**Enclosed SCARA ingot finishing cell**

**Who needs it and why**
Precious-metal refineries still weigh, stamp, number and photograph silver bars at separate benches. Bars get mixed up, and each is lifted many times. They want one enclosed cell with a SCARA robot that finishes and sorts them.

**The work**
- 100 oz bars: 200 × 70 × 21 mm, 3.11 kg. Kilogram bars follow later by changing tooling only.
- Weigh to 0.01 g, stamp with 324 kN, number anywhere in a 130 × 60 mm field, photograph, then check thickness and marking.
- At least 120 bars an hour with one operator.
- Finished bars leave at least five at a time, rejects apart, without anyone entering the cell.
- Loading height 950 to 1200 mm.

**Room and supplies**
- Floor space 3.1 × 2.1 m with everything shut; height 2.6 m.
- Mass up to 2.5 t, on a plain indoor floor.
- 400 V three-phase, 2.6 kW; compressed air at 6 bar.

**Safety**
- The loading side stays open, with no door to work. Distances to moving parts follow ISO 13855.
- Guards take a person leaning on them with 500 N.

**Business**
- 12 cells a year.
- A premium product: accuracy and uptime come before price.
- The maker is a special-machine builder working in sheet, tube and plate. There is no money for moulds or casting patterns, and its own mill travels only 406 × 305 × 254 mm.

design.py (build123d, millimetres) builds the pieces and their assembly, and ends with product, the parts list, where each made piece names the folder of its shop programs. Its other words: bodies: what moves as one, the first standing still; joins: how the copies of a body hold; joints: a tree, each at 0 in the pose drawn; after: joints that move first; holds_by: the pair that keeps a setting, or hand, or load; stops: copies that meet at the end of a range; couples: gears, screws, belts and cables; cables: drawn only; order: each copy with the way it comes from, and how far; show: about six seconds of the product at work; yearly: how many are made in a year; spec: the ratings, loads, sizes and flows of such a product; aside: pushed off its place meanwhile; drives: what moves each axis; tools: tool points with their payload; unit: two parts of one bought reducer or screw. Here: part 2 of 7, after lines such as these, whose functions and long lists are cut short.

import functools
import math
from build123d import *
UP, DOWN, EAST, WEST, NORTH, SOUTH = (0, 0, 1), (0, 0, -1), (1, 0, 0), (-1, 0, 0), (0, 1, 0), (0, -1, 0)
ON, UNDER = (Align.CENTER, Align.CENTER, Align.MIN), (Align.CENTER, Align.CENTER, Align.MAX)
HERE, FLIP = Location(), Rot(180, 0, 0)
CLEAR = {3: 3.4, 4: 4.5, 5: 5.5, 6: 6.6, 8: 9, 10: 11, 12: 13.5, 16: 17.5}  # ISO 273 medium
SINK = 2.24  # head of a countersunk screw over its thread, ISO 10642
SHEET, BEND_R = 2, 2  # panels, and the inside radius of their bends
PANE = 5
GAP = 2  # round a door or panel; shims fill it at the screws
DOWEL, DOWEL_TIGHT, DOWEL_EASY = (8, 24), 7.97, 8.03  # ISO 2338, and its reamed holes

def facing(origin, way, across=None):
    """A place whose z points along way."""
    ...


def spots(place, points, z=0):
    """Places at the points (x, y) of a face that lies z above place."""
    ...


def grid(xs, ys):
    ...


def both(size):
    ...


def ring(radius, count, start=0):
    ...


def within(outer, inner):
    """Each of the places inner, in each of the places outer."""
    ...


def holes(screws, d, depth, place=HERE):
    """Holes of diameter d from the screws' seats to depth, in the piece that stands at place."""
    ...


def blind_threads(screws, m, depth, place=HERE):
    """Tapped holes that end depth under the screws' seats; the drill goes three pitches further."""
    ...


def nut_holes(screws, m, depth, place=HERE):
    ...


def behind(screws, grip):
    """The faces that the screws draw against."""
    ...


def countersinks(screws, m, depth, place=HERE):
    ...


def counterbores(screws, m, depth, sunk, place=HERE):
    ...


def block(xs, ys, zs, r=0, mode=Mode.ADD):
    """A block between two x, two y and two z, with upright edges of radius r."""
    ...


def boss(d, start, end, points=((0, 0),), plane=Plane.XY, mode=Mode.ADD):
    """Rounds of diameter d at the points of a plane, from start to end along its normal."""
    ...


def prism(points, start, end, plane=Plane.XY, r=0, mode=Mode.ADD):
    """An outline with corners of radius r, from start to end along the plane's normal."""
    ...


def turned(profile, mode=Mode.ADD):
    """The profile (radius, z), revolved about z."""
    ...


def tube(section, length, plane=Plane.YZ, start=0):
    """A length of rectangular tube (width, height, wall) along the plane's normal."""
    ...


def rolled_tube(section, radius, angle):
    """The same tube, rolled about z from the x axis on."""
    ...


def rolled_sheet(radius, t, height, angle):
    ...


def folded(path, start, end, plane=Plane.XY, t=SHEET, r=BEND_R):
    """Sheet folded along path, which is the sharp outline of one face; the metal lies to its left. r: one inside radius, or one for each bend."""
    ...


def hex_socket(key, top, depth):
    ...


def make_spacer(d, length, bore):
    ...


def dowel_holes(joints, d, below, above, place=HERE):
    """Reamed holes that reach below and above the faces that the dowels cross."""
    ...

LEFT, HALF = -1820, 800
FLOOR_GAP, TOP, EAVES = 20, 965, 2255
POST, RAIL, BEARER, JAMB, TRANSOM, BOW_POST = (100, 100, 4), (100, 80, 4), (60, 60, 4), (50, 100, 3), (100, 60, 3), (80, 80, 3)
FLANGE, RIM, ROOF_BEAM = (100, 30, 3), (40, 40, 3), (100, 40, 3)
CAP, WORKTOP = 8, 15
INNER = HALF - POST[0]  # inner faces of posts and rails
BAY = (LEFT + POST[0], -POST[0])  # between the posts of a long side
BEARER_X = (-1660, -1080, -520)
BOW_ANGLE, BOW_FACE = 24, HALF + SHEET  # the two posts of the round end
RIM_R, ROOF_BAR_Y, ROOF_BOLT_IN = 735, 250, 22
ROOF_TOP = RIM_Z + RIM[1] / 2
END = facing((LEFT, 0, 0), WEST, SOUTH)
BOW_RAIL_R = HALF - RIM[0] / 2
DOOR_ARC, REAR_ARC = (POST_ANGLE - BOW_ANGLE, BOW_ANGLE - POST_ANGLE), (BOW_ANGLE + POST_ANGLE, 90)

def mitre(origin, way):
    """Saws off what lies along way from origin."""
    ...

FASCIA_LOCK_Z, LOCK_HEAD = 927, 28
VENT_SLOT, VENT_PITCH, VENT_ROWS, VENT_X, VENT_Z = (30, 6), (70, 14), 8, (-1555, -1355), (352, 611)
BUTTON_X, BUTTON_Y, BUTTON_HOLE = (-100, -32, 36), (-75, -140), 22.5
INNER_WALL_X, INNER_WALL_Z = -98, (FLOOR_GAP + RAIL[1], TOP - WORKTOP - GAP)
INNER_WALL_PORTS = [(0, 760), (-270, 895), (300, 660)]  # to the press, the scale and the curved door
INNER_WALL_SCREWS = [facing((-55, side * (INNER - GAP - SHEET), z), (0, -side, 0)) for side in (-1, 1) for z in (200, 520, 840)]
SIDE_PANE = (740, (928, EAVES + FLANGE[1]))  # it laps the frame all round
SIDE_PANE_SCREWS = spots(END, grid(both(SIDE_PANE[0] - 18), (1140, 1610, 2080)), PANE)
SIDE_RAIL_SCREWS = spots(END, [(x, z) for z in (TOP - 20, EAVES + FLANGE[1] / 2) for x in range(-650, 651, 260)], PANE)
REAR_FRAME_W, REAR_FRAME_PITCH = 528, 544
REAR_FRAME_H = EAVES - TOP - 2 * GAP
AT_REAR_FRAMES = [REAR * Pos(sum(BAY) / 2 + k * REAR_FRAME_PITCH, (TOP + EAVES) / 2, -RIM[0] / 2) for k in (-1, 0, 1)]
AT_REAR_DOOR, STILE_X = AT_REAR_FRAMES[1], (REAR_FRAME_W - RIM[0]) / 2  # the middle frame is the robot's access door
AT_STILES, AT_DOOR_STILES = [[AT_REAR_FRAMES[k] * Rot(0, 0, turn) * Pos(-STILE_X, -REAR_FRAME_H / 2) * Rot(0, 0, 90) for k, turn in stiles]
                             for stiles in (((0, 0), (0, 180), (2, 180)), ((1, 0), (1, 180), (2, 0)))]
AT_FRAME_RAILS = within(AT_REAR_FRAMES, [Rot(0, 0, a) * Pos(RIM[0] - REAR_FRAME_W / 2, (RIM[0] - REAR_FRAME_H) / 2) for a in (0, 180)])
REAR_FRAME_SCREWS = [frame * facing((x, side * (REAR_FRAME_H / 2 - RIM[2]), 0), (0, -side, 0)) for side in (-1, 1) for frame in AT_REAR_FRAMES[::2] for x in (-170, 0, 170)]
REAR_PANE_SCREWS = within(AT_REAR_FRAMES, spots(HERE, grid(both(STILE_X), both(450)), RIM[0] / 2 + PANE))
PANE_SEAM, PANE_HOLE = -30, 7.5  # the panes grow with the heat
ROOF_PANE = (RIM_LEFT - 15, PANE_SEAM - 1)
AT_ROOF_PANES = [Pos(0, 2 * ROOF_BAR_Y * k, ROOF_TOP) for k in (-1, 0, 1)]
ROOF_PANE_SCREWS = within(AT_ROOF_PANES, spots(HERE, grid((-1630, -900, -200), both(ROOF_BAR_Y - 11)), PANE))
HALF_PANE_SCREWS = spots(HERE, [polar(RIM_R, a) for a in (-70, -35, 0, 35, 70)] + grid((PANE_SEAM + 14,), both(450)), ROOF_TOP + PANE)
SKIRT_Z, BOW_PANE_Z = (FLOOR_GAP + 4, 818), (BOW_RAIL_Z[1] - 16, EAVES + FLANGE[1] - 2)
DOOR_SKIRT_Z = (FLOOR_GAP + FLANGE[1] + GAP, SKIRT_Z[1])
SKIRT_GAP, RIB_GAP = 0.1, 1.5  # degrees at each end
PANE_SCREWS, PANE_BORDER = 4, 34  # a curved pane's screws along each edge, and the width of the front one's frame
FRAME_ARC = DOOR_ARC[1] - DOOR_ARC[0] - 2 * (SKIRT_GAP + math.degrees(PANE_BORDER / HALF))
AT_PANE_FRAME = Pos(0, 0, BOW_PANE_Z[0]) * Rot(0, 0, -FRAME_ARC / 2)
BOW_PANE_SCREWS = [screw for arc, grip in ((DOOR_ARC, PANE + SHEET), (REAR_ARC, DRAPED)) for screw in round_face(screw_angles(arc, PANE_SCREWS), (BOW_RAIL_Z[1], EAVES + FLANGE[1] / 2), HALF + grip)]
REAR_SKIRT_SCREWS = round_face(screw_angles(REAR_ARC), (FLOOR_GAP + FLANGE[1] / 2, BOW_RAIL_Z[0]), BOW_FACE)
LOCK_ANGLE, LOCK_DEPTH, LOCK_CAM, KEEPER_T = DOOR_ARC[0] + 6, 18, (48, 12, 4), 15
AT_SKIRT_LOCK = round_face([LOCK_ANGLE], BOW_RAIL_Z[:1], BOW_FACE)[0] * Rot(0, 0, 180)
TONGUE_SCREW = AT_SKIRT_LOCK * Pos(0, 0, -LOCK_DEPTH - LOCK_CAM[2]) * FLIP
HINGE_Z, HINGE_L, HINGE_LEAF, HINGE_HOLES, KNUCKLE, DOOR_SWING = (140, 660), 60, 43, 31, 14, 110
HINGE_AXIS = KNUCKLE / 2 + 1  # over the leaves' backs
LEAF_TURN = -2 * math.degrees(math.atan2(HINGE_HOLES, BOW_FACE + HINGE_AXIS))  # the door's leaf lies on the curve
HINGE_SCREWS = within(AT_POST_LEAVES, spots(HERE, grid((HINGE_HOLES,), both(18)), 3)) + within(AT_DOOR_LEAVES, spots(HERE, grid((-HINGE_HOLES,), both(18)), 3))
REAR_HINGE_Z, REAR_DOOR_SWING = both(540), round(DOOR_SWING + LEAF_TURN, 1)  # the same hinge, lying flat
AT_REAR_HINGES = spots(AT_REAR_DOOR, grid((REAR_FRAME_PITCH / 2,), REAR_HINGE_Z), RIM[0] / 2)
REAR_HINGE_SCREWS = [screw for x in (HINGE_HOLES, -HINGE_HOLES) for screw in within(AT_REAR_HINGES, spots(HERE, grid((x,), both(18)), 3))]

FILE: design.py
def make_inner_wall():
    """Closes the cabinet toward the press."""
    with BuildPart() as wall:
        folded([(-35, INNER - GAP), (INNER_WALL_X, INNER - GAP), (INNER_WALL_X, GAP - INNER), (-35, GAP - INNER)], *INNER_WALL_Z)
        holes(INNER_WALL_SCREWS, CLEAR[5], SHEET)
        with BuildSketch(Plane.YZ.offset(INNER_WALL_X)):
            with Locations((-410, 780)):
                RectangleRounded(90, 70, 8)  # hand hold
            with Locations((-410, 520)):
                with GridLocations(36, 14, 3, 4):
                    SlotOverall(*VENT_SLOT)
            with Locations(*INNER_WALL_PORTS):
                Circle(GROMMET_HOLE / 2)
        extrude(amount=SHEET, mode=Mode.SUBTRACT)
    return wall.part


def make_side_pane():
    with BuildPart() as pane:
        block(both(SIDE_PANE[0]), SIDE_PANE[1], (0, PANE))
        holes(SIDE_PANE_SCREWS + SIDE_RAIL_SCREWS, PANE_HOLE, PANE, END)
        prism([(y - LANE_Y, z) for y, z in drawer_outline(GAP + 1)], 0, PANE, r=4, mode=Mode.SUBTRACT)
    return pane.part


@functools.cache
def make_stile():
    with BuildPart() as stile:
        tube(RIM, REAR_FRAME_H)
        nut_holes(REAR_PANE_SCREWS, 5, 12, AT_STILES[0])
    return stile.part


@functools.cache
def make_door_stile():
    """One drilling serves the door's two stiles and the fixed one that carries its hinges."""
    with BuildPart() as stile:
        add(make_stile())
        nut_holes(REAR_HINGE_SCREWS[:4], 5, 10, AT_DOOR_STILES[2])
        holes(within(AT_REAR_HINGES, [Pos(HINGE_HOLES, 0, 0)]), CLEAR[8], 6, AT_DOOR_STILES[2])  # the hinge switches' lead
        counterbores(REAR_HANDLE_SCREWS, 6, RIM[2], RIM[0], AT_DOOR_STILES[0])
        nut_holes(behind(DOOR_KEY_SCREWS, KEY_GRIP), 5, 6, AT_DOOR_STILES[0])
    return stile.part


@functools.cache
def make_frame_rail():
    with BuildPart() as rail:
        tube(RIM, REAR_FRAME_W - 2 * RIM[0])
        counterbores(REAR_FRAME_SCREWS, 6, RIM[2], RIM[0], AT_FRAME_RAILS[0])
    return rail.part


@functools.cache
def make_rear_pane():
    with BuildPart() as pane:
        block(both(REAR_FRAME_W / 2 - 4), both(REAR_FRAME_H / 2 - 15), (RIM[0] / 2, RIM[0] / 2 + PANE), 10)
        holes(REAR_PANE_SCREWS, PANE_HOLE, PANE, AT_REAR_FRAMES[0])
        for side, z, half in [(1, z, HINGE_L / 2 + 5) for z in REAR_HINGE_Z] + [(-1, 0, HANDLE_SPAN / 2 + 12)]:  # notches for the hinges and the handle
            block((side * (STILE_X - 17), side * REAR_FRAME_W), (z - half, z + half), (RIM[0] / 2, RIM[0] / 2 + PANE), 5, Mode.SUBTRACT)
    return pane.part


@functools.cache
def make_roof_pane():
    with BuildPart() as pane:
        block(ROOF_PANE, both(ROOF_BAR_Y - 1), (0, PANE), 4)
        holes(ROOF_PANE_SCREWS, PANE_HOLE, PANE, AT_ROOF_PANES[1])
    return pane.part


def make_half_pane():
    radius = 3 * ROOF_BAR_Y - 1
    with BuildPart() as pane:
        with BuildSketch():
            with BuildLine():
                ThreePointArc((0, -radius), (radius, 0), (0, radius))
                Polyline((0, radius), (PANE_SEAM + 1, radius), (PANE_SEAM + 1, -radius), (0, -radius))
            make_face()
        extrude(amount=PANE)
        holes(HALF_PANE_SCREWS, PANE_HOLE, PANE, Pos(0, 0, ROOF_TOP))
    return pane.part


def on_bow(arc, heights):
    return Pos(0, 0, heights[0]) * Rot(0, 0, arc[0] + SKIRT_GAP)


def make_door_skirt():
    """With its two ribs it is the curved service door; the pane over it is a fixed guard."""
    with BuildPart() as skirt:
        rolled_sheet(HALF, SHEET, DOOR_SKIRT_Z[1] - DOOR_SKIRT_Z[0], DOOR_ARC[1] - DOOR_ARC[0] - 2 * SKIRT_GAP)
        holes([AT_SKIRT_LOCK], BUTTON_HOLE, 5, on_bow(DOOR_ARC, DOOR_SKIRT_Z))
        nut_holes(HINGE_SCREWS[4:], 5, 8, on_bow(DOOR_ARC, DOOR_SKIRT_Z))
    return skirt.part


@functools.cache
def make_door_rib():
    with BuildPart() as rib:
        rolled_tube(RIM, BOW_RAIL_R, DOOR_ARC[1] - DOOR_ARC[0] - 2 * RIB_GAP)
    return rib.part


def make_cam_lock():
    """The barrel of a quarter-turn lock; the rim at its back stops the tongue."""
    half, back = LOCK_CAM[1] / 2, (-LOCK_DEPTH - LOCK_CAM[2], -LOCK_DEPTH)
    with BuildPart() as barrel:
        turned([(7.05, back[0]), (9.5, back[0]), (9.5, back[1]), (11, back[1]), (11, 0), (LOCK_HEAD / 2, 0), (LOCK_HEAD / 2, 3), (LOCK_HEAD / 2 - 3, 6), (9.05, 6), (9.05, 3), (7.05, 3)])
        block((-half, 12), (-half, 12), back, mode=Mode.SUBTRACT)
    return barrel.part


def make_lock_plug():
    with BuildPart() as plug:
        turned([(0, -LOCK_DEPTH), (7, -LOCK_DEPTH), (7, 3), (9, 3), (9, 6), (0, 6)])
        hex_socket(5, 6, 4)
        block(both(3), both(3), (0.2 - LOCK_DEPTH - LOCK_CAM[2], -LOCK_DEPTH))
        holes([TONGUE_SCREW], 4, 14, AT_SKIRT_LOCK)
    return plug.part


def make_lock_tongue():
    length, w, t = LOCK_CAM
    with BuildPart() as tongue:
        boss(w, -LOCK_DEPTH - t, -LOCK_DEPTH)
        block((0, length), both(w / 2), (-LOCK_DEPTH - t, -LOCK_DEPTH))
        block(both(3.02), both(3.02), (-LOCK_DEPTH - t, -LOCK_DEPTH), mode=Mode.SUBTRACT)
    return tongue.part


def make_door_keeper():
    """The door shuts against its front, and the lock's tongue turns behind it."""
    post = Rot(0, 0, -BOW_ANGLE - LOCK_ANGLE) * Pos(0, BOW_POST[1] / 2)
    with BuildPart() as keeper:
        with BuildSketch():
            Circle(HALF)
            with Locations((BOW_FACE - LOCK_DEPTH, -32)):
                Rectangle(30, 100, align=(Align.MIN, Align.MAX), mode=Mode.INTERSECT)
        extrude(amount=KEEPER_T)
        mitre(post.position, -post.y_axis.direction)
    return keeper.part


def make_rear_skirt():
    with BuildPart() as skirt:
        rolled_sheet(HALF, SHEET, SKIRT_Z[1] - SKIRT_Z[0], REAR_ARC[1] - REAR_ARC[0] - 2 * SKIRT_GAP)
        holes(REAR_SKIRT_SCREWS, CLEAR[6], 5, on_bow(REAR_ARC, SKIRT_Z))
    return skirt.part


def on_pane(arc):
    return Pos(0, 0, BOW_PANE_Z[0]) * Rot(0, 0, sum(arc) / 2)


def make_bow_pane(arc, t=PANE):
    """Drape formed."""
    with BuildPart() as pane:
        with BuildSketch():
            Circle(HALF + t)
            Circle(HALF, mode=Mode.SUBTRACT)
            Rectangle(2 * HALF, 2 * polar(HALF, (arc[1] - arc[0]) / 2 - SKIRT_GAP)[1], align=(Align.MIN, Align.CENTER), mode=Mode.INTERSECT)
        extrude(amount=BOW_PANE_Z[1] - BOW_PANE_Z[0])
        holes(BOW_PANE_SCREWS, PANE_HOLE + 1, 10, on_pane(arc))
    return pane.part


def make_pane_frame():
    """Its two upright bars stay flat in the rolls."""
    r, height = HALF + PANE, BOW_PANE_Z[1] - BOW_PANE_Z[0]
    with BuildPart() as frame:
        rolled_sheet(r, SHEET, height, FRAME_ARC)
        boss(4 * HALF, PANE_BORDER, height - PANE_BORDER, mode=Mode.SUBTRACT)
        for angle, way in ((0, -1), (FRAME_ARC, 1)):
            prism([(r, 0), (r + SHEET, 0), (r + SHEET, way * PANE_BORDER), (r, way * PANE_BORDER)], 0, height, Plane.XY.rotated((0, 0, angle)))
        holes(BOW_PANE_SCREWS, CLEAR[6], 4, AT_PANE_FRAME)
    return frame.part


@functools.cache
def make_hinge_leaf(side):
    """Safety hinge: the leaf on the post (side 1) carries the lower knuckle, the pin, the stop and the switch."""
    half, centre = HINGE_L / 2, [(0, HINGE_AXIS)]
    with BuildPart() as leaf:
        block((side * 9, side * HINGE_LEAF), both(half), (0, 3), 2)
        block((0, side * 12), (0, -side * half), (1, 4))
        boss(KNUCKLE, 0, side * half, centre, Plane.XZ)
        holes(spots(HERE, grid((side * HINGE_HOLES,), both(18)), 3), CLEAR[5], 3)
        if side > 0:
            boss(6, -half, 0, centre, Plane.XZ)
            boss(10, -half - 2, -half, centre, Plane.XZ)
            block((18, HINGE_LEAF - 2), both(10), (3, 12), 2)
            add(Pos(0, 0, HINGE_AXIS) * Rot(0, DOOR_SWING + LEAF_TURN, 0) * Pos(-10, 0, 4 - HINGE_AXIS) * hinge_stop())
        else:
            boss(6.1, -half, 0, centre, Plane.XZ, Mode.SUBTRACT)
    return leaf.part


def hinge_stop():
    """A lug on the lower knuckle, which the other leaf's web meets."""
    with BuildPart(mode=Mode.PRIVATE) as lug:
        block((-2, 2), (-10, 10), (0, 4))
        block((2, 8), (-10, 0), (0, 4))
    return lug.part


# ---------------------------------------------------------------- worktop and dial

AT_DIAL = Pos(-290, 0, 0)
INLET, SCALE, PRESS, MARKER, CAMERA, OUTLET = -90, -45, 0, 90, 135, 180  # the stations
POCKET_R, POCKETS, BAR = 400, 8, (70, 200, 21)  # a bar of 100 oz lies across the radius
DECK, SLIDE_T, SLIDE_R = 1065, 15, 475  # belts, track and anvil are level at DECK
TRACK_T, TRACK_R, RAMP = 5, 300, 1.5  # the bars slide on a wear track; each edge on their way is bevelled
SLIDE_Z = DECK - TRACK_T - SLIDE_T
DIAL_Z, DIAL_T, DIAL_R = DECK + 2, 18, 444
INSERT_T, INSERT_R, INSERT_W, MAGNET, MAGNET_AT = 14, 340, 250, (10, 3), (390, 114)
GUIDE_R, GUIDE_T, GUIDE_ARC, GUIDE_AT, GUIDE_KNOB_AT = 445.5, 15, 56, (-45, 15, 75, 135, 225), (-24, -11, 11, 24)
GUIDE_LEAD, FLARE = (5, 7), (420, 2.5)  # the lead-ins: depth and degrees of the guide's, start and width of a pocket's
BELT_SLOT = (343, 260)
PAN, PAN_GAP = (30, 150, 29), 5
INDEXER, OUTPUT_D, OUTPUT_Z, OUTPUT_PCD, CAM_OFFSET, CAM_Z = (300, 300, 170), 160, TOP + 10, 125, 101, 860
HUB_D, HUB_BORE, PILOT_D = 150, 70, 20
HANDLE_R, HANDLE_SPAN, HANDLE_H = 110, 120, 42


def station(angle):
    """x runs outward from the dial's axis."""
    return AT_DIAL * Rot(0, 0, angle)


WORKTOP_SCREWS = spots(HERE, grid(BEARER_X, (-655, -250, 250, 560)), TOP)
INDEXER_SCREWS = spots(AT_DIAL, grid(both(120), both(120)), TOP)
STANDOFF_XY = [polar(420, a) for a in (-67, 67, 112, 150, 225)]
SLIDE_SCREWS = spots(AT_DIAL, STANDOFF_XY, DECK - TRACK_T)
SEAT_SCREWS = spots(station(PRESS) * Pos(POCKET_R, 0), grid(both(57), both(52)), DECK - TRACK_T)  # the plate lies on the bolster, beside the anvil
TRACK_SCREWS = spots(AT_DIAL, ring(TRACK_R + 20, POCKETS, 22.5), DECK)
INDEXER_DOWELS, HUB_DOWEL = spots(AT_DIAL, grid(both(120), (0,)), TOP - WORKTOP), AT_DIAL * Pos(*polar(OUTPUT_PCD / 2, 45), OUTPUT_Z)
AT_INDEX_PLATE = AT_DIAL * Pos(-185, -28, DIAL_Z + DIAL_T)
HUB_SCREWS = spots(AT_DIAL, ring(OUTPUT_PCD / 2, 4), OUTPUT_Z + 28)
AT_DIAL_KNOBS = spots(AT_DIAL, ring(OUTPUT_PCD / 2, 4, 45), DIAL_Z + DIAL_T)
DIAL_DOWELS = spots(AT_DIAL, ring(OUTPUT_PCD / 2, 2, 22.5), DIAL_Z)  # they clock the dial, and bear its torque at a stop
AT_DIAL_PIN = AT_DIAL * Pos(-105, 95, DIAL_Z + DIAL_T)
DIAL_PIN_SCREW = AT_DIAL_PIN * Pos(0, 0, -DIAL_T) * FLIP
AT_HANDLES = [station(a) * Pos(HANDLE_R, 0, DIAL_Z + DIAL_T) for a in range(0, 360, 90)]
HANDLE_SCREWS = within(AT_HANDLES, [Pos(0, y, -DIAL_T) * FLIP for y in both(HANDLE_SPAN / 2)])
AT_INSERTS = [station(360 * k / POCKETS) * Pos(0, 0, DIAL_Z + DIAL_T - INSERT_T) for k in range(POCKETS)]
AT_KEEPERS = within(AT_INSERTS, spots(HERE, grid(MAGNET_AT[:1], both(MAGNET_AT[1]))))
KEEPER_SCREWS = [place * FLIP for place in AT_KEEPERS]
AT_GUIDES = [station(a) * Pos(0, 0, DECK) for a in GUIDE_AT]
GUIDE_KNOBS = within(AT_GUIDES, spots(HERE, [polar((GUIDE_R + SLIDE_R) / 2, a) for a in GUIDE_KNOB_AT], GUIDE_T))
AT_CAM = AT_DIAL * facing((-CAM_OFFSET, INDEXER[1] / 2, CAM_Z), NORTH, EAST)  # the indexer's input face
GEARMOTOR_SCREWS = spots(AT_CAM, grid(both(34), both(34)), 100)
GROMMETS = [(-470, -612), (-880, 170), (-1490, -66), (-1540, 592), (-1220, -515), (-740, -273), (-745, -660), (-666, 660)]  # inlet belt, outlet belt, gauge, check box, marker controller, drawer, scanners, rear door
GROMMET_HOLE = 32
DIAL_DOWEL, DOWEL_HOLE, DIAL_DOWEL_EASY = (7, 24), 6.97, 7.03  # and its reamed holes in hub and dial
CAM_D, CAM_KEY = 25, (8, 3)  # DIN 6885: width, and how far it stands out of the shaft


def make_worktop():
    """It stops short of the press and the scale, which stand on their own feet."""
    half = [(BAY[0] + 3, 3 - INNER), (0, 3 - INNER), (0, -492), (INNER_WALL_X + SHEET, -396)]
    with BuildPart() as worktop:
        prism(half + [(x, -y) for x, y in half[::-1]], TOP - WORKTOP, TOP, r=8)
        countersinks(WORKTOP_SCREWS, 8, WORKTOP)
        holes([AT_DIAL * Pos(0, 0, TOP)], OUTPUT_D + 10, WORKTOP)
        holes(INDEXER_SCREWS, CLEAR[10], WORKTOP)
        dowel_holes(INDEXER_DOWELS + RISER_DOWELS, DOWEL_EASY, WORKTOP, WORKTOP)
        dowel_holes(TOWER_DOWELS, DOWEL_TIGHT, WORKTOP, 0)
        holes(GUARD_SWITCH_SCREWS[:2], 5, 80)
        holes(RISER_SCREWS + TIE_FOOT_SCREWS, 10, 100)
        holes(SLIDE_SCREWS + MARKER_SCREWS + TOWER_SCREWS + STAY_SCREWS, 8, 130)
        holes(BRACKET_FOOT_SCREWS + SHELF_SCREWS + BOX_RAIL_SCREWS + NEST_SCREWS + CHANNEL_SCREWS + GAUGE_SCREWS + [WORKTOP_EARTH], 6, 160)
        holes(spots(HERE, GROMMETS, TOP), GROMMET_HOLE, WORKTOP)
        holes([place * Pos(0, 0, TOP - place.position.Z) for place in (AT_ROBOT_PORT, AT_MARKER_COLUMN, AT_TOWER_PORT)], 50, WORKTOP)
    return worktop.part


@functools.cache
def make_grommet():
    with BuildPart() as grommet:  # without the ribs that grip the hole
        turned([(12, -WORKTOP), (GROMMET_HOLE / 2, -WORKTOP), (GROMMET_HOLE / 2, 0), (20, 0), (19, 3), (12, 3)])
    return grommet.part


def make_indexer():
    """Barrel cam indexer, eight stops; its top is screwed under the worktop."""
    top = TOP - WORKTOP
    with BuildPart() as housing:
        block(both(INDEXER[0] / 2), both(INDEXER[1] / 2), (top - INDEXER[2], top), 12)
        block((8 - INDEXER[0] / 2, 90), both(100), (top - INDEXER[2] + 12, top - 40), 10, Mode.SUBTRACT)
        turned([(0, top - 40), (70.05, top - 40), (70.05, top - 28), (78.05, top - 20), (70.05, top - 12), (70.05, top), (0, top)], Mode.SUBTRACT)  # four-point bearing
        holes([AT_CAM], CAM_D + 0.1, INDEXER[1] - 20, AT_DIAL)
        holes(INDEXER_SCREWS, 10, WORKTOP + 26, AT_DIAL)
        holes(GEARMOTOR_SCREWS, 8, 124, AT_DIAL)
        dowel_holes(INDEXER_DOWELS, DOWEL_TIGHT, DOWEL[1] / 2, 0, AT_DIAL)
        boss(18, INDEXER[1] / 2, INDEXER[1] / 2 + 40, [(-CAM_OFFSET, CAM_Z + 40)], Plane.XZ)  # dwell sensor
    return housing.part


def make_indexer_flange():
    top = TOP - WORKTOP
    with BuildPart() as flange:
        turned([(0, CAM_Z - 20), (65, CAM_Z - 20), (65, top - 40), (70, top - 40), (70, top - 27.98), (77.98, top - 20), (70, top - 12.02), (70, top + 1), (OUTPUT_D / 2, top + 1), (OUTPUT_D / 2, OUTPUT_Z),
                (HUB_BORE / 2 - 0.02, OUTPUT_Z), (HUB_BORE / 2 - 0.02, OUTPUT_Z + 5), (HUB_BORE / 2 - 1, OUTPUT_Z + 6), (0, OUTPUT_Z + 6)])
        holes(HUB_SCREWS, 8, 28 + 15, AT_DIAL)
        dowel_holes([HUB_DOWEL], DOWEL_TIGHT, DOWEL[1] / 2, 0, AT_DIAL)
    return flange.part


def make_indexer_cam():
    with BuildPart() as cam:
        r = CAM_D / 2
        turned([(0, -270), (r, -270), (r, -249.9), (35, -249.9), (35, -50.1), (r, -50.1), (r, 112), (0, 112)])
        block(both(CAM_KEY[0] / 2), (0, r + CAM_KEY[1]), (25, 88))
    return cam.part


def make_dial_gearmotor():
    with BuildPart() as motor:
        block(both(48), both(48), (0, 100), 10)
        boss(100, -48, -90, [(0, 58)], Plane.XZ)
        boss(110, -90, -300, [(0, 58)], Plane.XZ)  # brake motor, hanging down
        block((-95, -50), (130, 220), (25, 95), 4)
        turned([(0, 0), (20.05, 0), (20.05, 40), (36, 40), (36, 70), (20.05, 70), (20.05, 100), (0, 100)], Mode.SUBTRACT)
        holes(GEARMOTOR_SCREWS, CLEAR[8], 100, AT_CAM)
    return motor.part


@functools.cache
def make_sleeve(bore, d, wheel, wheel_z, length, m):
    """The hollow output shaft of a worm gear motor, with its wheel and its collar."""
    with BuildPart() as sleeve:
        turned([(bore / 2, 1), (d / 2, 1), (d / 2, wheel_z[0] + 0.05), (wheel / 2, wheel_z[0] + 0.05), (wheel / 2, wheel_z[1] - 0.05), (d / 2, wheel_z[1] - 0.05), (d / 2, length + 1),
                (bore / 2 + 8, length + 1), (bore / 2 + 8, length + 13), (bore / 2, length + 13)])
        holes([collar_screw(bore, length)], m, 9)
        if bore == CAM_D:
            block(both(CAM_KEY[0] / 2 + 0.01), (0, bore / 2 + CAM_KEY[1] + 0.3), (0, length + 13), mode=Mode.SUBTRACT)
    return sleeve.part


def collar_screw(bore, length):
    return facing((0, -bore / 2 - 8, length + 7), SOUTH)


@functools.cache
def make_standoff():
    return make_spacer(25, SLIDE_Z - TOP, CLEAR[8])


def deck_plan(bore):
    """With the openings for the belts, the anvil and the scale's pan."""
    with BuildSketch(mode=Mode.PRIVATE) as plan:
        Circle(SLIDE_R)
        Circle(bore / 2, mode=Mode.SUBTRACT)
        with Locations(*[Rot(0, 0, a) * Pos(BELT_SLOT[0] + 100, 0) for a in (INLET, OUTLET)]):
            RectangleRounded(200, BELT_SLOT[1], 4, mode=Mode.SUBTRACT)
        with Locations(Rot(0, 0, PRESS) * Pos(POCKET_R, 0)):
            RectangleRounded(ANVIL[0] + 2, ANVIL[1] + 2, 6, mode=Mode.SUBTRACT)
        with Locations(Rot(0, 0, SCALE) * Pos(POCKET_R, 0)):
            RectangleRounded(PAN[0] + 2 * PAN_GAP, PAN[1] + 2 * PAN_GAP, 8, mode=Mode.SUBTRACT)
    return plan.sketch


def make_slide_plate():
    with BuildPart() as plate:
        extrude(Plane.XY.offset(SLIDE_Z) * deck_plan(HUB_D + 6), amount=SLIDE_T)
        countersinks(SLIDE_SCREWS + SEAT_SCREWS, 8, SLIDE_T, AT_DIAL)
        holes(GUIDE_KNOBS, 6, GUIDE_T + TRACK_T + SLIDE_T, AT_DIAL)
        holes(TRACK_SCREWS, 4, TRACK_T + SLIDE_T, AT_DIAL)
    return plate.part


def make_track():
    """It covers the slide plate's screws; its own lie inside the bars' way."""
    with BuildPart() as track:
        extrude(Plane.XY.offset(DECK - TRACK_T) * deck_plan(2 * TRACK_R), amount=TRACK_T)
        chamfer(track.faces().sort_by(Axis.Z)[-1].edges(), RAMP)
        countersinks(TRACK_SCREWS, 4, TRACK_T, AT_DIAL)
        holes(GUIDE_KNOBS, CLEAR[6] + 1, GUIDE_T + TRACK_T, AT_DIAL)
    return track.part

def hub_blank():
    top = DIAL_Z + DIAL_T
    with BuildPart() as hub:
        turned([(0, OUTPUT_Z + 50), (HUB_BORE / 2, OUTPUT_Z + 50), (HUB_BORE / 2, OUTPUT_Z + 1), (HUB_BORE / 2 + 1, OUTPUT_Z), (HUB_D / 2, OUTPUT_Z), (HUB_D / 2, DIAL_Z),
                (PILOT_D / 2 - 0.02, DIAL_Z), (PILOT_D / 2 - 0.02, top - 1), (PILOT_D / 2 - 1, top), (0, top)])
    return hub.part


def make_hub():
    with BuildPart() as hub:
        add(hub_blank())
        counterbores(HUB_SCREWS, 8, 28, DIAL_Z - OUTPUT_Z - 28, AT_DIAL)
        blind_threads(AT_DIAL_KNOBS, 8, DIAL_T + 20, AT_DIAL)
        holes(DIAL_DOWELS, DOWEL_HOLE, DIAL_DOWEL[1] / 2 + 2, AT_DIAL)
        dowel_holes([HUB_DOWEL], DOWEL_EASY, 0, DOWEL[1] / 2 + 2, AT_DIAL)
    return hub.part


def make_dial():
    top = DIAL_Z + DIAL_T
    with BuildPart() as dial:
        boss(2 * DIAL_R, DIAL_Z, top)
        with BuildSketch(Plane.XY.offset(top)):  # seats of the inserts
            with PolarLocations(INSERT_R + 75, POCKETS):
                RectangleRounded(150, INSERT_W, 8)
        extrude(amount=-INSERT_T, mode=Mode.SUBTRACT)
        with BuildSketch(Plane.XY.offset(top)):
            with PolarLocations(POCKET_R - BAR[0] / 2 - 3 + 60, POCKETS):
                RectangleRounded(120, BAR[1] + 6, 6)
        extrude(amount=-DIAL_T, mode=Mode.SUBTRACT)
        holes(AT_KEEPERS, MAGNET[0] + 0.1, MAGNET[1], AT_DIAL)
        holes(AT_KEEPERS, 4.5, DIAL_T - INSERT_T, AT_DIAL)  # lets the glue out
        holes([AT_DIAL * Pos(0, 0, top)], PILOT_D, DIAL_T, AT_DIAL)
        holes(AT_DIAL_KNOBS, CLEAR[8], DIAL_T, AT_DIAL)
        holes([place * Pos(0, 0, DIAL_T) for place in DIAL_DOWELS], DIAL_DOWEL_EASY, DIAL_T, AT_DIAL)
        countersinks(HANDLE_SCREWS + [DIAL_PIN_SCREW], 6, DIAL_T, AT_DIAL)
    return dial.part


@functools.cache
def make_insert():
    with BuildPart() as insert:
        with BuildSketch():
            with Locations((INSERT_R + 75, 0)):
                RectangleRounded(149.6, INSERT_W - 0.4, 8)
            Circle(DIAL_R, mode=Mode.INTERSECT)
            with Locations((POCKET_R - BAR[0] / 2 - 0.5 + 60, 0)):
                RectangleRounded(120, BAR[1] + 1, 6, mode=Mode.SUBTRACT)
            mouth = [(FLARE[0], (BAR[1] + 1) / 2), (FLARE[0] + 24, (BAR[1] + 1) / 2 + 2 * FLARE[1])]
            Polygon(*[(x, -y) for x, y in mouth], *mouth[::-1], align=None, mode=Mode.SUBTRACT)
        extrude(amount=INSERT_T)
        holes(KEEPER_SCREWS[:2], 4, INSERT_T, AT_INSERTS[0])  # M4: the screws' heads are the magnets' keepers
        with Locations(*[AT_INSERTS[0].inverse() * screw for screw in KEEPER_SCREWS[:2]]):
            Cone(2, SINK * 2, (SINK - 1) * 2, align=UNDER, mode=Mode.SUBTRACT)
    return insert.part


@functools.cache
def make_disc(d, length):
    with BuildPart() as disc:
        turned([(0, 0), (d / 2, 0), (d / 2, length - 0.3), (d / 2 - 0.3, length), (0, length)])
    return disc.part


@functools.cache
def make_handle():
    with BuildPart() as handle:
        with BuildLine(Plane.YZ):
            FilletPolyline((-HANDLE_SPAN / 2, 0), (-HANDLE_SPAN / 2, HANDLE_H - 6), (HANDLE_SPAN / 2, HANDLE_H - 6), (HANDLE_SPAN / 2, 0), radius=18)
        with BuildSketch():
            with Locations((0, -HANDLE_SPAN / 2)):
                Circle(6)
        sweep()
        holes(HANDLE_SCREWS[:2], 6, DIAL_T + 15, AT_HANDLES[0])
    return handle.part


def make_dial_pin():
    """The upright pin beside the handles."""
    with BuildPart() as pin:
        turned([(0, 0), (7, 0), (7, 106), (9, 108), (9, 163), (7, 165), (0, 165)])
        blind_threads([FLIP], 6, 14)
    return pin.part


def make_index_plate():
    with BuildPart() as plate:
        block(both(35), both(26), (0, SHEET), 3)
    return plate.part


@functools.cache
def make_guide():
    """Pushes each bar home, and keeps it there within a millimetre."""
    with BuildPart() as guide:
        with BuildSketch():
            Circle(SLIDE_R)
            Circle(GUIDE_R, mode=Mode.SUBTRACT)
            Polygon((0, 0), polar(2 * SLIDE_R, -GUIDE_ARC / 2), polar(2 * SLIDE_R, GUIDE_ARC / 2), align=None, mode=Mode.INTERSECT)
            ends = [polar(GUIDE_R, GUIDE_LEAD[1] - GUIDE_ARC / 2), polar(GUIDE_R - 9, -GUIDE_ARC / 2), polar(GUIDE_R + GUIDE_LEAD[0], -GUIDE_ARC / 2)]
            Polygon(*ends, align=None, mode=Mode.SUBTRACT)
        extrude(amount=GUIDE_T)
        holes(GUIDE_KNOBS[:4], CLEAR[6], GUIDE_T, AT_GUIDES[0])
    return guide.part


@functools.cache
def make_ingot(width, length, height):
    with BuildPart() as ingot:
        block(both(width / 2), both(length / 2), (0, height), 8)
        fillet(ingot.faces().filter_by(Plane.XY).edges(), 2)
    return ingot.part


# ---------------------------------------------------------------- belt conveyors, in their stations' coordinates

BELTS = [station(INLET), station(OUTLET)]
ROLLER_D, BELT_T, BELT_W, NOSE_X, DRIVE_X = 45, 2, 220, 370, 965
ROLLER_Z = DECK - BELT_T - ROLLER_D / 2
SIDE_Y, SIDE_T, SIDE_X = 116, 12, (347, 1026)
SIDE_OUT = SIDE_Y + SIDE_T
BEARING = (12, 28, 8)  # 6001
BEARING_SEAT = BEARING[1] + 0.02  # H7: the outer rings slide, so that a side comes off by hand for a new belt
BED_X, BED_SCREW_X, BRACKET_X, BRIDGE_X, STOP_X = (398, 928), (420, 730, 850), (478, 658), (512, 690), 1014
ANGLE_T, CROWN, DIMPLE = 5, 0.25, 1.5  # the brackets; the crown keeps the belt in the middle; the set screw's seat
PICK_X = 915  # the middle of a bar at the end of the outlet belt: short of the roller, so that it lies flat
BRIDGE_Z, STOP_Z, BRIDGE, GUIDE_POST = 1108, 1075, (16, 8), 16
RAIL_X, RAIL_Y = (482, 900), (102, 114)
WORM_BOX = 60
# The drive roller runs in two sliding blocks. A screw through each end post draws one out, to tension and to track the belt; two screws in slots then clamp it.
TAKE_UP, TAKE_UP_T, TAKE_UP_TRAVEL, TAKE_UP_CLAMPS = (-95, 35), 16, (-10, 6), (-52, -79)  # its ends and its clamps, from the roller's axis
POST_SPREAD, DRAW_SUNK = 11, 6  # an end post is screwed on above and below its draw screw


def on_sides(xs, out=0, z=ROLLER_Z):
    """Places on both side plates' outer faces, pointing outward."""
    return [facing((x, side * (SIDE_OUT + out), z), (0, side, 0), EAST) for side in (-1, 1) for x in xs]


AT_SIDES = within(BELTS, on_sides((0,), -SIDE_T))
AT_NOSE_ROLLERS, AT_DRIVE_ROLLERS = [[belt * facing((x, 0, ROLLER_Z), SOUTH, EAST) for belt in BELTS] for x in (NOSE_X, DRIVE_X)]
AT_NOSE_BEARINGS, AT_TAKE_UPS = within(BELTS, on_sides((NOSE_X,), -SIDE_T)), within(BELTS, on_sides((DRIVE_X,)))
TAKE_UP_SCREWS = within(AT_TAKE_UPS, spots(HERE, grid(TAKE_UP_CLAMPS, (0,)), TAKE_UP_T))
DRAW_SCREWS = within(AT_TAKE_UPS, [facing((STOP_X + GUIDE_POST / 2 - DRAW_SUNK - DRIVE_X, 0, GUIDE_POST / 2), EAST)])
BED_SCREWS = within(BELTS, on_sides(BED_SCREW_X))
AT_BRACKETS = within(BELTS, [Pos(x, side * SIDE_OUT, TOP) * Rot(0, 0, 90 * side) for side in (-1, 1) for x in BRACKET_X])
BRACKET_SCREWS = within(BELTS, on_sides(BRACKET_X, ANGLE_T))
BRACKET_FOOT_SCREWS = [place * Pos(28, 0, ANGLE_T) for place in AT_BRACKETS]
POST_XZ = [(x, BRIDGE_Z) for x in BRIDGE_X] + [(STOP_X, STOP_Z)]
AT_GUIDE_POSTS = within(BELTS, [Pos(x, y, z) for x, z in POST_XZ for y in both(SIDE_OUT + GUIDE_POST / 2)])
GUIDE_POST_SCREWS = [Pos(0, 0, lift) * screw for screw, lift in zip(within(BELTS, on_sides((*BRIDGE_X, STOP_X), GUIDE_POST)), (0, 0, POST_SPREAD) * 4)]
END_POST_SCREWS = within(BELTS, on_sides((STOP_X,), GUIDE_POST, ROLLER_Z - POST_SPREAD))
AT_BRIDGES = within(BELTS, [Pos(x, 0, z) for x, z in POST_XZ])
BRIDGE_KNOBS = [place * Pos(0, 0, BRIDGE[1]) for place in AT_GUIDE_POSTS]
AT_SIDE_GUIDES = within(BELTS, [Pos(0, y, BRIDGE_Z) for y in both(sum(RAIL_Y) / 2)])
SIDE_GUIDE_SCREWS = within(AT_SIDE_GUIDES, spots(HERE, grid(BRIDGE_X, (0,)), BRIDGE[1]))
STOP_PAD_SCREWS = spots(AT_BRIDGES[5], grid((0,), both(sum(RAIL_Y) / 2)), BRIDGE[1])
SENSOR_ARM, SENSOR_LENS = (48, 6), -12
AT_SENSOR_ARM = AT_BRIDGES[0] * Pos(0, 0, BRIDGE[1])
SENSOR_ARM_SCREWS = spots(AT_SENSOR_ARM, grid((0,), both(12)), SENSOR_ARM[1])
AT_BELT_SENSORS = [AT_SENSOR_ARM * Pos(-SENSOR_ARM[0], 0, SENSOR_ARM[1]), AT_BRIDGES[4] * Pos(0, 0, BRIDGE[1])]  # they look down past an edge
BELT_SENSOR_SCREWS = within(AT_BELT_SENSORS, spots(HERE, grid((0,), both(12)), 14))
AT_BELT_MOTORS = [place * Pos(0, 0, SIDE_OUT + TAKE_UP_T) for place in AT_DRIVE_ROLLERS]
ROLLER_SET_SCREWS = [place * facing((0, DIMPLE - BEARING[0] / 2 - 8, WORM_BOX + 7), SOUTH) for place in AT_BELT_MOTORS]
BELT_MOTOR_SCREWS = within(AT_BELT_MOTORS, spots(HERE, [(-24, -14), (24, 14)], WORM_BOX))
# The escapement: a pad comes through the far guide and holds the next bar, and the row behind it
GATE_X, GATE_Z, GATE_STROKE, GATE_BODY, GATE_PLATE_T, GATE_PAD = 570, DECK + 14, 10, (36, 49), 6, (15, 15)
AT_GATE = BELTS[0] * facing((GATE_X, -SIDE_OUT - GATE_PLATE_T, GATE_Z), NORTH, WEST)
GATE_ROD = SIDE_OUT + GATE_PLATE_T - RAIL_Y[0] - 1 - GATE_PAD[1]
GATE_PLATE_SCREWS = within(BELTS[:1], on_sides((GATE_X - 12, GATE_X + 12), GATE_PLATE_T)[:2])
GATE_SCREWS = [place * FLIP for place in spots(AT_GATE, [(-11, -11), (11, 11)], -GATE_BODY[1])]


def bearing_seat(x):
    boss(BEARING_SEAT, 0, BEARING[2] + 0.4, [(x, 0)], mode=Mode.SUBTRACT)
    with Locations((x, 0)):
        Hole(11.5)
        Cone(BEARING_SEAT / 2 + 0.5, BEARING_SEAT / 2, 0.5, align=ON, mode=Mode.SUBTRACT)


@functools.cache
def make_side_plate():
    """The same on both sides: its holes lie evenly about its centre line. Its slot passes over the drive roller's bearing."""
    with BuildPart() as plate:
        block(SIDE_X, both(ROLLER_D / 2), (0, SIDE_T), 6)
        bearing_seat(NOSE_X)
        with BuildSketch():
            with Locations((DRIVE_X + sum(TAKE_UP_TRAVEL) / 2, 0)):
                SlotCenterToCenter(TAKE_UP_TRAVEL[1] - TAKE_UP_TRAVEL[0], BEARING[1] + 1)
        extrude(amount=SIDE_T, mode=Mode.SUBTRACT)
        holes(BED_SCREWS[:3], CLEAR[5], SIDE_T, AT_SIDES[0])
        holes(BRACKET_SCREWS[:2] + GUIDE_POST_SCREWS[:3] + END_POST_SCREWS[:1] + TAKE_UP_SCREWS[:2] + GATE_PLATE_SCREWS, 6, SIDE_T + GUIDE_POST, AT_SIDES[0])
    return plate.part


@functools.cache
def make_bed():
    with BuildPart() as bed:
        top = DECK - BELT_T
        folded([(SIDE_Y, top - 40), (SIDE_Y, top), (-SIDE_Y, top), (-SIDE_Y, top - 40)], *BED_X, Plane.YZ, 3, 3)
        nut_holes(BED_SCREWS[:6], 5, SIDE_T + 3, BELTS[0])
    return bed.part


@functools.cache
def make_roller(driven):
    shoulder = SIDE_OUT if driven else SIDE_Y
    r, end, rim = BEARING[0] / 2 + 0.005, shoulder + BEARING[2], ROLLER_D / 2 - CROWN  # m5
    half = [(r - 0.5, end), (r, end - 0.5), (r, shoulder), (8, shoulder), (8, SIDE_Y - 3), (rim - 1, SIDE_Y - 3), (rim, SIDE_Y - 4), (ROLLER_D / 2, SIDE_Y - 50)]
    reach = SIDE_OUT + TAKE_UP_T + WORM_BOX + 13
    top = [(0, reach), (r - 0.5, reach), (r - 0.025, reach - 0.5), (r - 0.025, end + 1), (r, end), *half[2:]] if driven else [(0, end), *half]
    with BuildPart() as roller:
        turned([*top, *[(x, -z) for x, z in half[::-1]], (0, -end)])
    return roller.part


def make_drive_roller():
    with BuildPart() as roller:
        add(make_roller(True))
        holes(ROLLER_SET_SCREWS[:1], CLEAR[5], 8, AT_DRIVE_ROLLERS[0])
    return roller.part


@functools.cache
def make_bearing_ring(inner):
    with BuildPart() as race:
        r = (BEARING[0] / 2, 8.55) if inner else (8.6, BEARING[1] / 2)
        turned([(r[0], 0), (r[1], 0), (r[1], BEARING[2]), (r[0], BEARING[2])])
    return race.part


@functools.cache
def make_conveyor_belt():
    with BuildPart() as belt:
        with BuildSketch(Plane.XZ):
            with Locations(((NOSE_X + DRIVE_X) / 2, ROLLER_Z)):
                SlotCenterToCenter(DRIVE_X - NOSE_X, ROLLER_D + 2 * BELT_T)
                SlotCenterToCenter(DRIVE_X - NOSE_X, ROLLER_D, mode=Mode.SUBTRACT)
        extrude(amount=BELT_W / 2, both=True)
    return belt.part


@functools.cache
def make_bracket():
    with BuildPart() as bracket:
        folded([(0, ROLLER_Z - TOP + 14), (0, 0), (42, 0)], -20, 20, Plane.XZ, ANGLE_T, ANGLE_T)
        holes(BRACKET_FOOT_SCREWS[:1], CLEAR[6], ANGLE_T, AT_BRACKETS[0])
        with BuildSketch(Plane.YZ):  # the belt is set level with the wear track
            with Locations((0, ROLLER_Z - TOP)):
                SlotOverall(12, CLEAR[6], rotation=90)
        extrude(amount=ANGLE_T, mode=Mode.SUBTRACT)
    return bracket.part


@functools.cache
def make_guide_post():
    """The lowest cross hole serves under a bridge, the others at the belt's end."""
    with BuildPart() as post:
        block(both(GUIDE_POST / 2), both(GUIDE_POST / 2), (-80, 0))
        holes([facing((0, -GUIDE_POST / 2, ROLLER_Z - z), SOUTH) for z in (BRIDGE_Z, STOP_Z - POST_SPREAD, STOP_Z + POST_SPREAD)], CLEAR[6], GUIDE_POST)
        counterbores(DRAW_SCREWS[:1], 5, GUIDE_POST, DRAW_SUNK, AT_GUIDE_POSTS[4])
        blind_threads([HERE], 6, 16)
    return post.part


@functools.cache
def make_bridge():
    with BuildPart() as bridge:
        block(both(BRIDGE[0] / 2), both(SIDE_OUT + GUIDE_POST), (0, BRIDGE[1]), 2)
        holes(BRIDGE_KNOBS[:2], CLEAR[6], BRIDGE[1], AT_BRIDGES[0])
        countersinks(spots(HERE, grid((0,), both(sum(RAIL_Y) / 2)), BRIDGE[1]), 4, BRIDGE[1])
        holes(SENSOR_ARM_SCREWS, 3, SENSOR_ARM[1] + BRIDGE[1], AT_BRIDGES[0])
    return bridge.part


def make_stop_pad():
    with BuildPart() as pad:
        block((PICK_X + BAR[0] / 2, STOP_X + BRIDGE[0] / 2), both(RAIL_Y[1] + 2), (STOP_Z - 8, STOP_Z), 3)
        holes(STOP_PAD_SCREWS, 4, BRIDGE[1] + 8, BELTS[1])
    return pad.part


@functools.cache
def make_side_guide(gate=False):
    with BuildPart() as guide:
        block(RAIL_X, both((RAIL_Y[1] - RAIL_Y[0]) / 2), (DECK + 3 - BRIDGE_Z, 0))
        blind_threads(SIDE_GUIDE_SCREWS[:2], 4, BRIDGE[1] + 14, AT_SIDE_GUIDES[0])
        if gate:
            holes([AT_GATE * FLIP], GATE_PAD[0] + 2, 40, AT_SIDE_GUIDES[0])
    return guide.part


def make_sensor_arm():
    with BuildPart() as arm:
        block((-SENSOR_ARM[0] - 6, BRIDGE[0] / 2), both(18), (0, SENSOR_ARM[1]), 3)
        holes(SENSOR_ARM_SCREWS, CLEAR[3], SENSOR_ARM[1], AT_SENSOR_ARM)
        holes(BELT_SENSOR_SCREWS[:2], 3, 14 + SENSOR_ARM[1], AT_SENSOR_ARM)
    return arm.part


@functools.cache
def make_take_up():
    """One of each pair carries the gearmotor."""
    with BuildPart() as slider:
        block(TAKE_UP, both(ROLLER_D / 2), (0, TAKE_UP_T), 4)
        bearing_seat(0)
        with BuildSketch():
            with Locations(*[(x - sum(TAKE_UP_TRAVEL) / 2, 0) for x in TAKE_UP_CLAMPS]):
                SlotCenterToCenter(TAKE_UP_TRAVEL[1] - TAKE_UP_TRAVEL[0], CLEAR[6])
        extrude(amount=TAKE_UP_T, mode=Mode.SUBTRACT)
        holes(BELT_MOTOR_SCREWS[:2], 5, WORM_BOX + TAKE_UP_T, AT_TAKE_UPS[0])
        blind_threads([facing((TAKE_UP[1], 0, GUIDE_POST / 2), EAST)], 5, 16)
    return slider.part


def make_gate_plate():
    with BuildPart() as plate:
        block(both(22), (ROLLER_Z - GATE_Z - 12, 20), (0, GATE_PLATE_T), 4)
        Hole(6)
        holes(GATE_PLATE_SCREWS, CLEAR[6], GATE_PLATE_T, AT_GATE)
        holes(GATE_SCREWS, 4, GATE_BODY[1] + GATE_PLATE_T, AT_GATE)
    return plate.part


def make_gate_cylinder():
    w, length = GATE_BODY
    with BuildPart() as cylinder:
        block(both(w / 2), both(w / 2), (-length, 0), 3)
        turned([(0, -34), (10.05, -34), (10.05, GATE_STROKE - 24), (5.05, GATE_STROKE - 24), (5.05, 0), (0, 0)], Mode.SUBTRACT)
        holes(GATE_SCREWS, CLEAR[4], length, AT_GATE)
    return cylinder.part


def make_gate_rod():
    with BuildPart() as rod:
        turned([(0, -34), (10, -34), (10, -24), (5, -24), (5, GATE_ROD), (2, GATE_ROD), (2, GATE_ROD - 12), (0, GATE_ROD - 12)])
    return rod.part


@functools.cache
def make_belt_motor():
    with BuildPart() as motor:
        block(both(35), (-34, 70), (0, WORM_BOX), 8)
        boss(64, -35, -190, [(36, 36)], Plane.YZ)
        boss(44, -190, -200, [(36, 36)], Plane.YZ)
        turned([(0, 0), (10.05, 0), (10.05, 20), (19, 20), (19, 40), (10.05, 40), (10.05, WORM_BOX), (0, WORM_BOX)], Mode.SUBTRACT)
        holes(BELT_MOTOR_SCREWS[:2], CLEAR[5], WORM_BOX, AT_BELT_MOTORS[0])
    return motor.part


# ---------------------------------------------------------------- press; x = 0 on the ram's axis

AT_PRESS = station(PRESS) * Pos(POCKET_R, 0, 0)
C_T, C_OUT = 50, 155
C_IN = C_OUT - C_T
SEAT_T = C_T - 3  # bed and head plate are welded in, and faced parallel in one set-up once the frame is stress-relieved
# The stamping force hangs on the head plate's two seams: they are welded through, from above and below.
HEAD_PLATE_X, ROOT_FACE, GROOVE_R, GROOVE_ANGLE = (-130, 170), 3, 8, 15  # double J of ISO 9692-1
C_BACK, LOWER_JAW, UPPER_JAW, THROAT_Z, C_Z = 420, -180, -225, (905, 1440), (736, 1930)
THROAT, THROAT_R = 140, 120  # behind the covers
THROAT_STOCK = 3  # the throat is milled, so that no crack starts from the torch's grooves
COVER_THROAT, COVER_STEP = 198, (105, 1405)
STAND_X, STAND_Y, STAND_T, STAND_Z, LEG = (LOWER_JAW, 560), 185, 20, 100, (80, 80, 8)
LEG_XY = grid((-130, 460), both(STAND_Y - LEG[1] / 2))
PRESS_FEET = grid((-40, 520), both(130))
HOOD_X, HOOD_Y, HOOD_Z, BAND_TOP = (-260, 405), 190, (1530, 2200), 1678
HOOD_CUT = [(39, 2170), (39, 1924), (140, 1924), (140, 1562), (372, 1562), (372, 1942), (250, 1942), (250, 2170)]
BOLSTER, ANVIL = (150, 200), (76, 206, 20)
RAM_D, RAM_Z, STROKE, RAM_PLATE_T, GUIDE_ROD = 80, 1377, 60, 50, (135, 20)
# The power stroke begins where the die meets the bar, and the oil's pressure switch ends it: the set force gives the mark's depth, and the piston never bottoms on a bar.
APPROACH, BITE = 55, 1.5  # the bite is a mark of 0.5, and the spring of frame and tools under the full force; 3.5 of the stroke is left
HOLDER_Z, DIE_Z, SHANK, DIE_NOSE = 1170, DECK + BAR[2] + APPROACH, (25, 35), (38, 14)
STRIPPER, SPIGOT = (58, 16), (20, 8)  # the stripper stands 2 proud of the die: it holds the bar down, and pushes it off
# The die holder screws into its flange and is locked by a nut: whole turns set the shut height by 6 either way, for the frame as built, another bar or a dressed die.
# Once it is tight, the nut passes the whole stamping force from the holder to the flange.
HOLDER_THREAD, HOLDER_FLANGE, HOLDER_NUT = (40, 1.5), (90, 60), (62, 26)  # M40 x 1.5
SPANNER_HOLE = (6.2, 6)  # for a spanner of DIN 1810 with a pin of 6
FLANGE_Z = RAM_Z - RAM_PLATE_T - HOLDER_FLANGE[1]
HOLDER_SHOULDER, HOLDER_STUD, FLANGE_THREAD, FLANGE_BORE = FLANGE_Z - 36, (FLANGE_Z - 33, FLANGE_Z + 38), 46, 50
ROD_LOCK, GUIDE_ROD_L = (54, 64, 65), 240
CYLINDER_Z, BUSH_SEAT, DIE_DIMPLE, DIE_FILLET = THROAT_Z[1] + SEAT_T, 24.97, 2, 0.8
TIE_T, TIE_X, TIE_Z = 6, -235, 1010  # the tie keeps the anvil under the dial, and the press upright

PRESS_FRONT, PRESS_REAR = AT_PRESS * facing((0, 0, 0), SOUTH, EAST), AT_PRESS * facing((0, 0, 0), NORTH, EAST)  # y is up on the front, down on the rear


def on_press_sides(points, out):
    return spots(PRESS_FRONT, points, out) + spots(PRESS_REAR, [(x, -z) for x, z in points], out)


AT_LEGS = spots(AT_PRESS, LEG_XY, STAND_Z + STAND_T)
AT_C_PLATES = [PRESS_FRONT * Pos(0, 0, C_IN), PRESS_FRONT * Pos(0, 0, -C_OUT)]
BOLSTER_SCREWS = [place * FLIP for place in spots(AT_PRESS, grid(both(50), both(60)), THROAT_Z[0] - SEAT_T)]
ANVIL_SCREWS = spots(AT_PRESS, grid((0,), both(85)), DECK - 8)
CYLINDER_SCREWS = [place * FLIP for place in spots(AT_PRESS, ring(88, 8, 22.5), THROAT_Z[1])]
HOLDER_SCREWS = [place * FLIP for place in spots(AT_PRESS, ring(32, 4, 45), RAM_Z - RAM_PLATE_T - 20)]
GUIDE_ROD_SCREW = AT_PRESS * Pos(GUIDE_ROD[0], 0, RAM_Z - RAM_PLATE_T) * FLIP
AT_DIE_KNOB = PRESS_FRONT * Pos(0, HOLDER_Z + 18, SHANK[0] / 2 - DIE_DIMPLE + 16)
TIE_FOOT_SCREWS = spots(AT_PRESS, grid((TIE_X,), both(50)), TOP + TIE_T)
TIE_SCREWS = [AT_PRESS * facing((-BOLSTER[0] / 2 - TIE_T, y, TIE_Z), WEST) for y in both(50)]
PRESS_EARTH = AT_PRESS * Pos(-150, -40, STAND_Z) * FLIP
CYLINDER_DOWELS = spots(AT_PRESS, grid(both(88), (0,)), CYLINDER_Z)
AT_ROD_LOCK = AT_PRESS * Pos(GUIDE_ROD[0], 0, CYLINDER_Z)
ROD_LOCK_SCREWS = spots(AT_ROD_LOCK, grid(both(18), both(23)), ROD_LOCK[2])
AT_BAR_SENSOR = AT_PRESS * Pos(-SENSOR_LENS, -72, RAM_Z - RAM_PLATE_T - 14)  # it looks down on the bar, beside the die
BAR_SENSOR_SCREWS = [place * FLIP for place in spots(AT_BAR_SENSOR, grid((0,), both(12)))]
HOOD_POST_XZ = [(-136, 1900), (-136, 1720), (60, 1720), (392, 1720), (392, 1900)]
AT_END_POSTS = [AT_PRESS * facing((UPPER_JAW, y, z), WEST) for y in both(C_OUT - C_T / 2) for z in (1600, 1900)]  # the hood's end comes off for service
AT_HOOD_POSTS = on_press_sides(HOOD_POST_XZ, C_OUT) + AT_END_POSTS
HOOD_SCREWS = [post * Pos(0, 0, HOOD_Y - C_OUT) for post in AT_HOOD_POSTS]
COLUMN_COVER_XZ = [(-165, 1500), (135, 1440), (340, 1500), (340, 780), (-140, 780), (230, 1100)]
COLUMN_COVER_SCREWS = on_press_sides(COLUMN_COVER_XZ, C_OUT + SHEET)
NOSE_SCREWS = on_press_sides(grid((C_BACK - 20,), (820, 1140, 1460)), C_OUT + SHEET)
AT_OIL_BLOCK = PRESS_FRONT * Pos(248, 1638, C_OUT)
OIL_BLOCK_SCREWS = spots(AT_OIL_BLOCK, grid(both(80), both(50)), 15)
STAND_PANEL_Z, STAND_BAND_Z = (STAND_Z + 5, 651), (655, C_Z[0])
AT_STAND_SIDES = [PRESS_FRONT * Pos(0, 0, STAND_Y), PRESS_FRONT * Pos(0, 0, -STAND_Y - SHEET)]
STAND_LOCKS = on_press_sides(grid((-130, 460), (608,)), STAND_Y + SHEET)
STAND_SCREWS = on_press_sides(grid((-130, 460), (160, 690)), STAND_Y + SHEET)
STAND_END_SCREWS = [AT_PRESS * facing((STAND_X[1] + SHEET, y, z), EAST) for y in both(120) for z in (STAND_Z + STAND_T / 2, C_Z[0] - STAND_T / 2)]
PULL, PULL_XZ = (96, 66), [(75, 545), (352, 545)]
AT_PULLS = on_press_sides(PULL_XZ, STAND_Y + SHEET)


def make_stand_plate(z):
    with BuildPart() as plate:
        block(STAND_X, both(STAND_Y), (z, z + STAND_T), 5)
        blind_threads([screw for screw in STAND_END_SCREWS if abs(screw.position.Z - z) < STAND_T], 6, 16, AT_PRESS)
        if z == STAND_Z:
            boss(16, z, z + STAND_T, PRESS_FEET, mode=Mode.SUBTRACT)  # M16
            holes([PRESS_EARTH], 6, STAND_T, AT_PRESS)
        else:
            holes([screw * FLIP for screw in BOLSTER_SCREWS], 36, 200, AT_PRESS)  # for the driver
    return plate.part


@functools.cache
def make_leg():
    with BuildPart() as leg:
        tube(LEG, C_Z[0] - 2 * STAND_T - STAND_Z, Plane.XY)
        holes(STAND_LOCKS + STAND_SCREWS, 6, 14, AT_LEGS[0])
    return leg.part


def c_plate_blank(stock=THROAT_STOCK):
    back, low, high = THROAT - stock, THROAT_Z[0] + stock, THROAT_Z[1] - stock
    outline = [(LOWER_JAW, C_Z[0]), (C_BACK, C_Z[0]), (C_BACK, C_Z[1]), (UPPER_JAW, C_Z[1]), (UPPER_JAW, high), (back, high), (back, low), (LOWER_JAW, low)]
    with BuildPart() as plate:
        with BuildSketch() as shape:
            Polygon(*outline, align=None)
            fillet([v for v in shape.vertices() if abs(v.X - back) < 0.1], THROAT_R - stock)
        extrude(amount=C_T)
    return plate.part


def make_c_plate(place):
    with BuildPart() as plate:
        add(c_plate_blank(stock=0))
        blind_threads(AT_HOOD_POSTS, 8, 16, place)
        blind_threads(NOSE_SCREWS + COLUMN_COVER_SCREWS, 6, 16, place)
        blind_threads(OIL_BLOCK_SCREWS, 6, 30, place)
    return plate.part
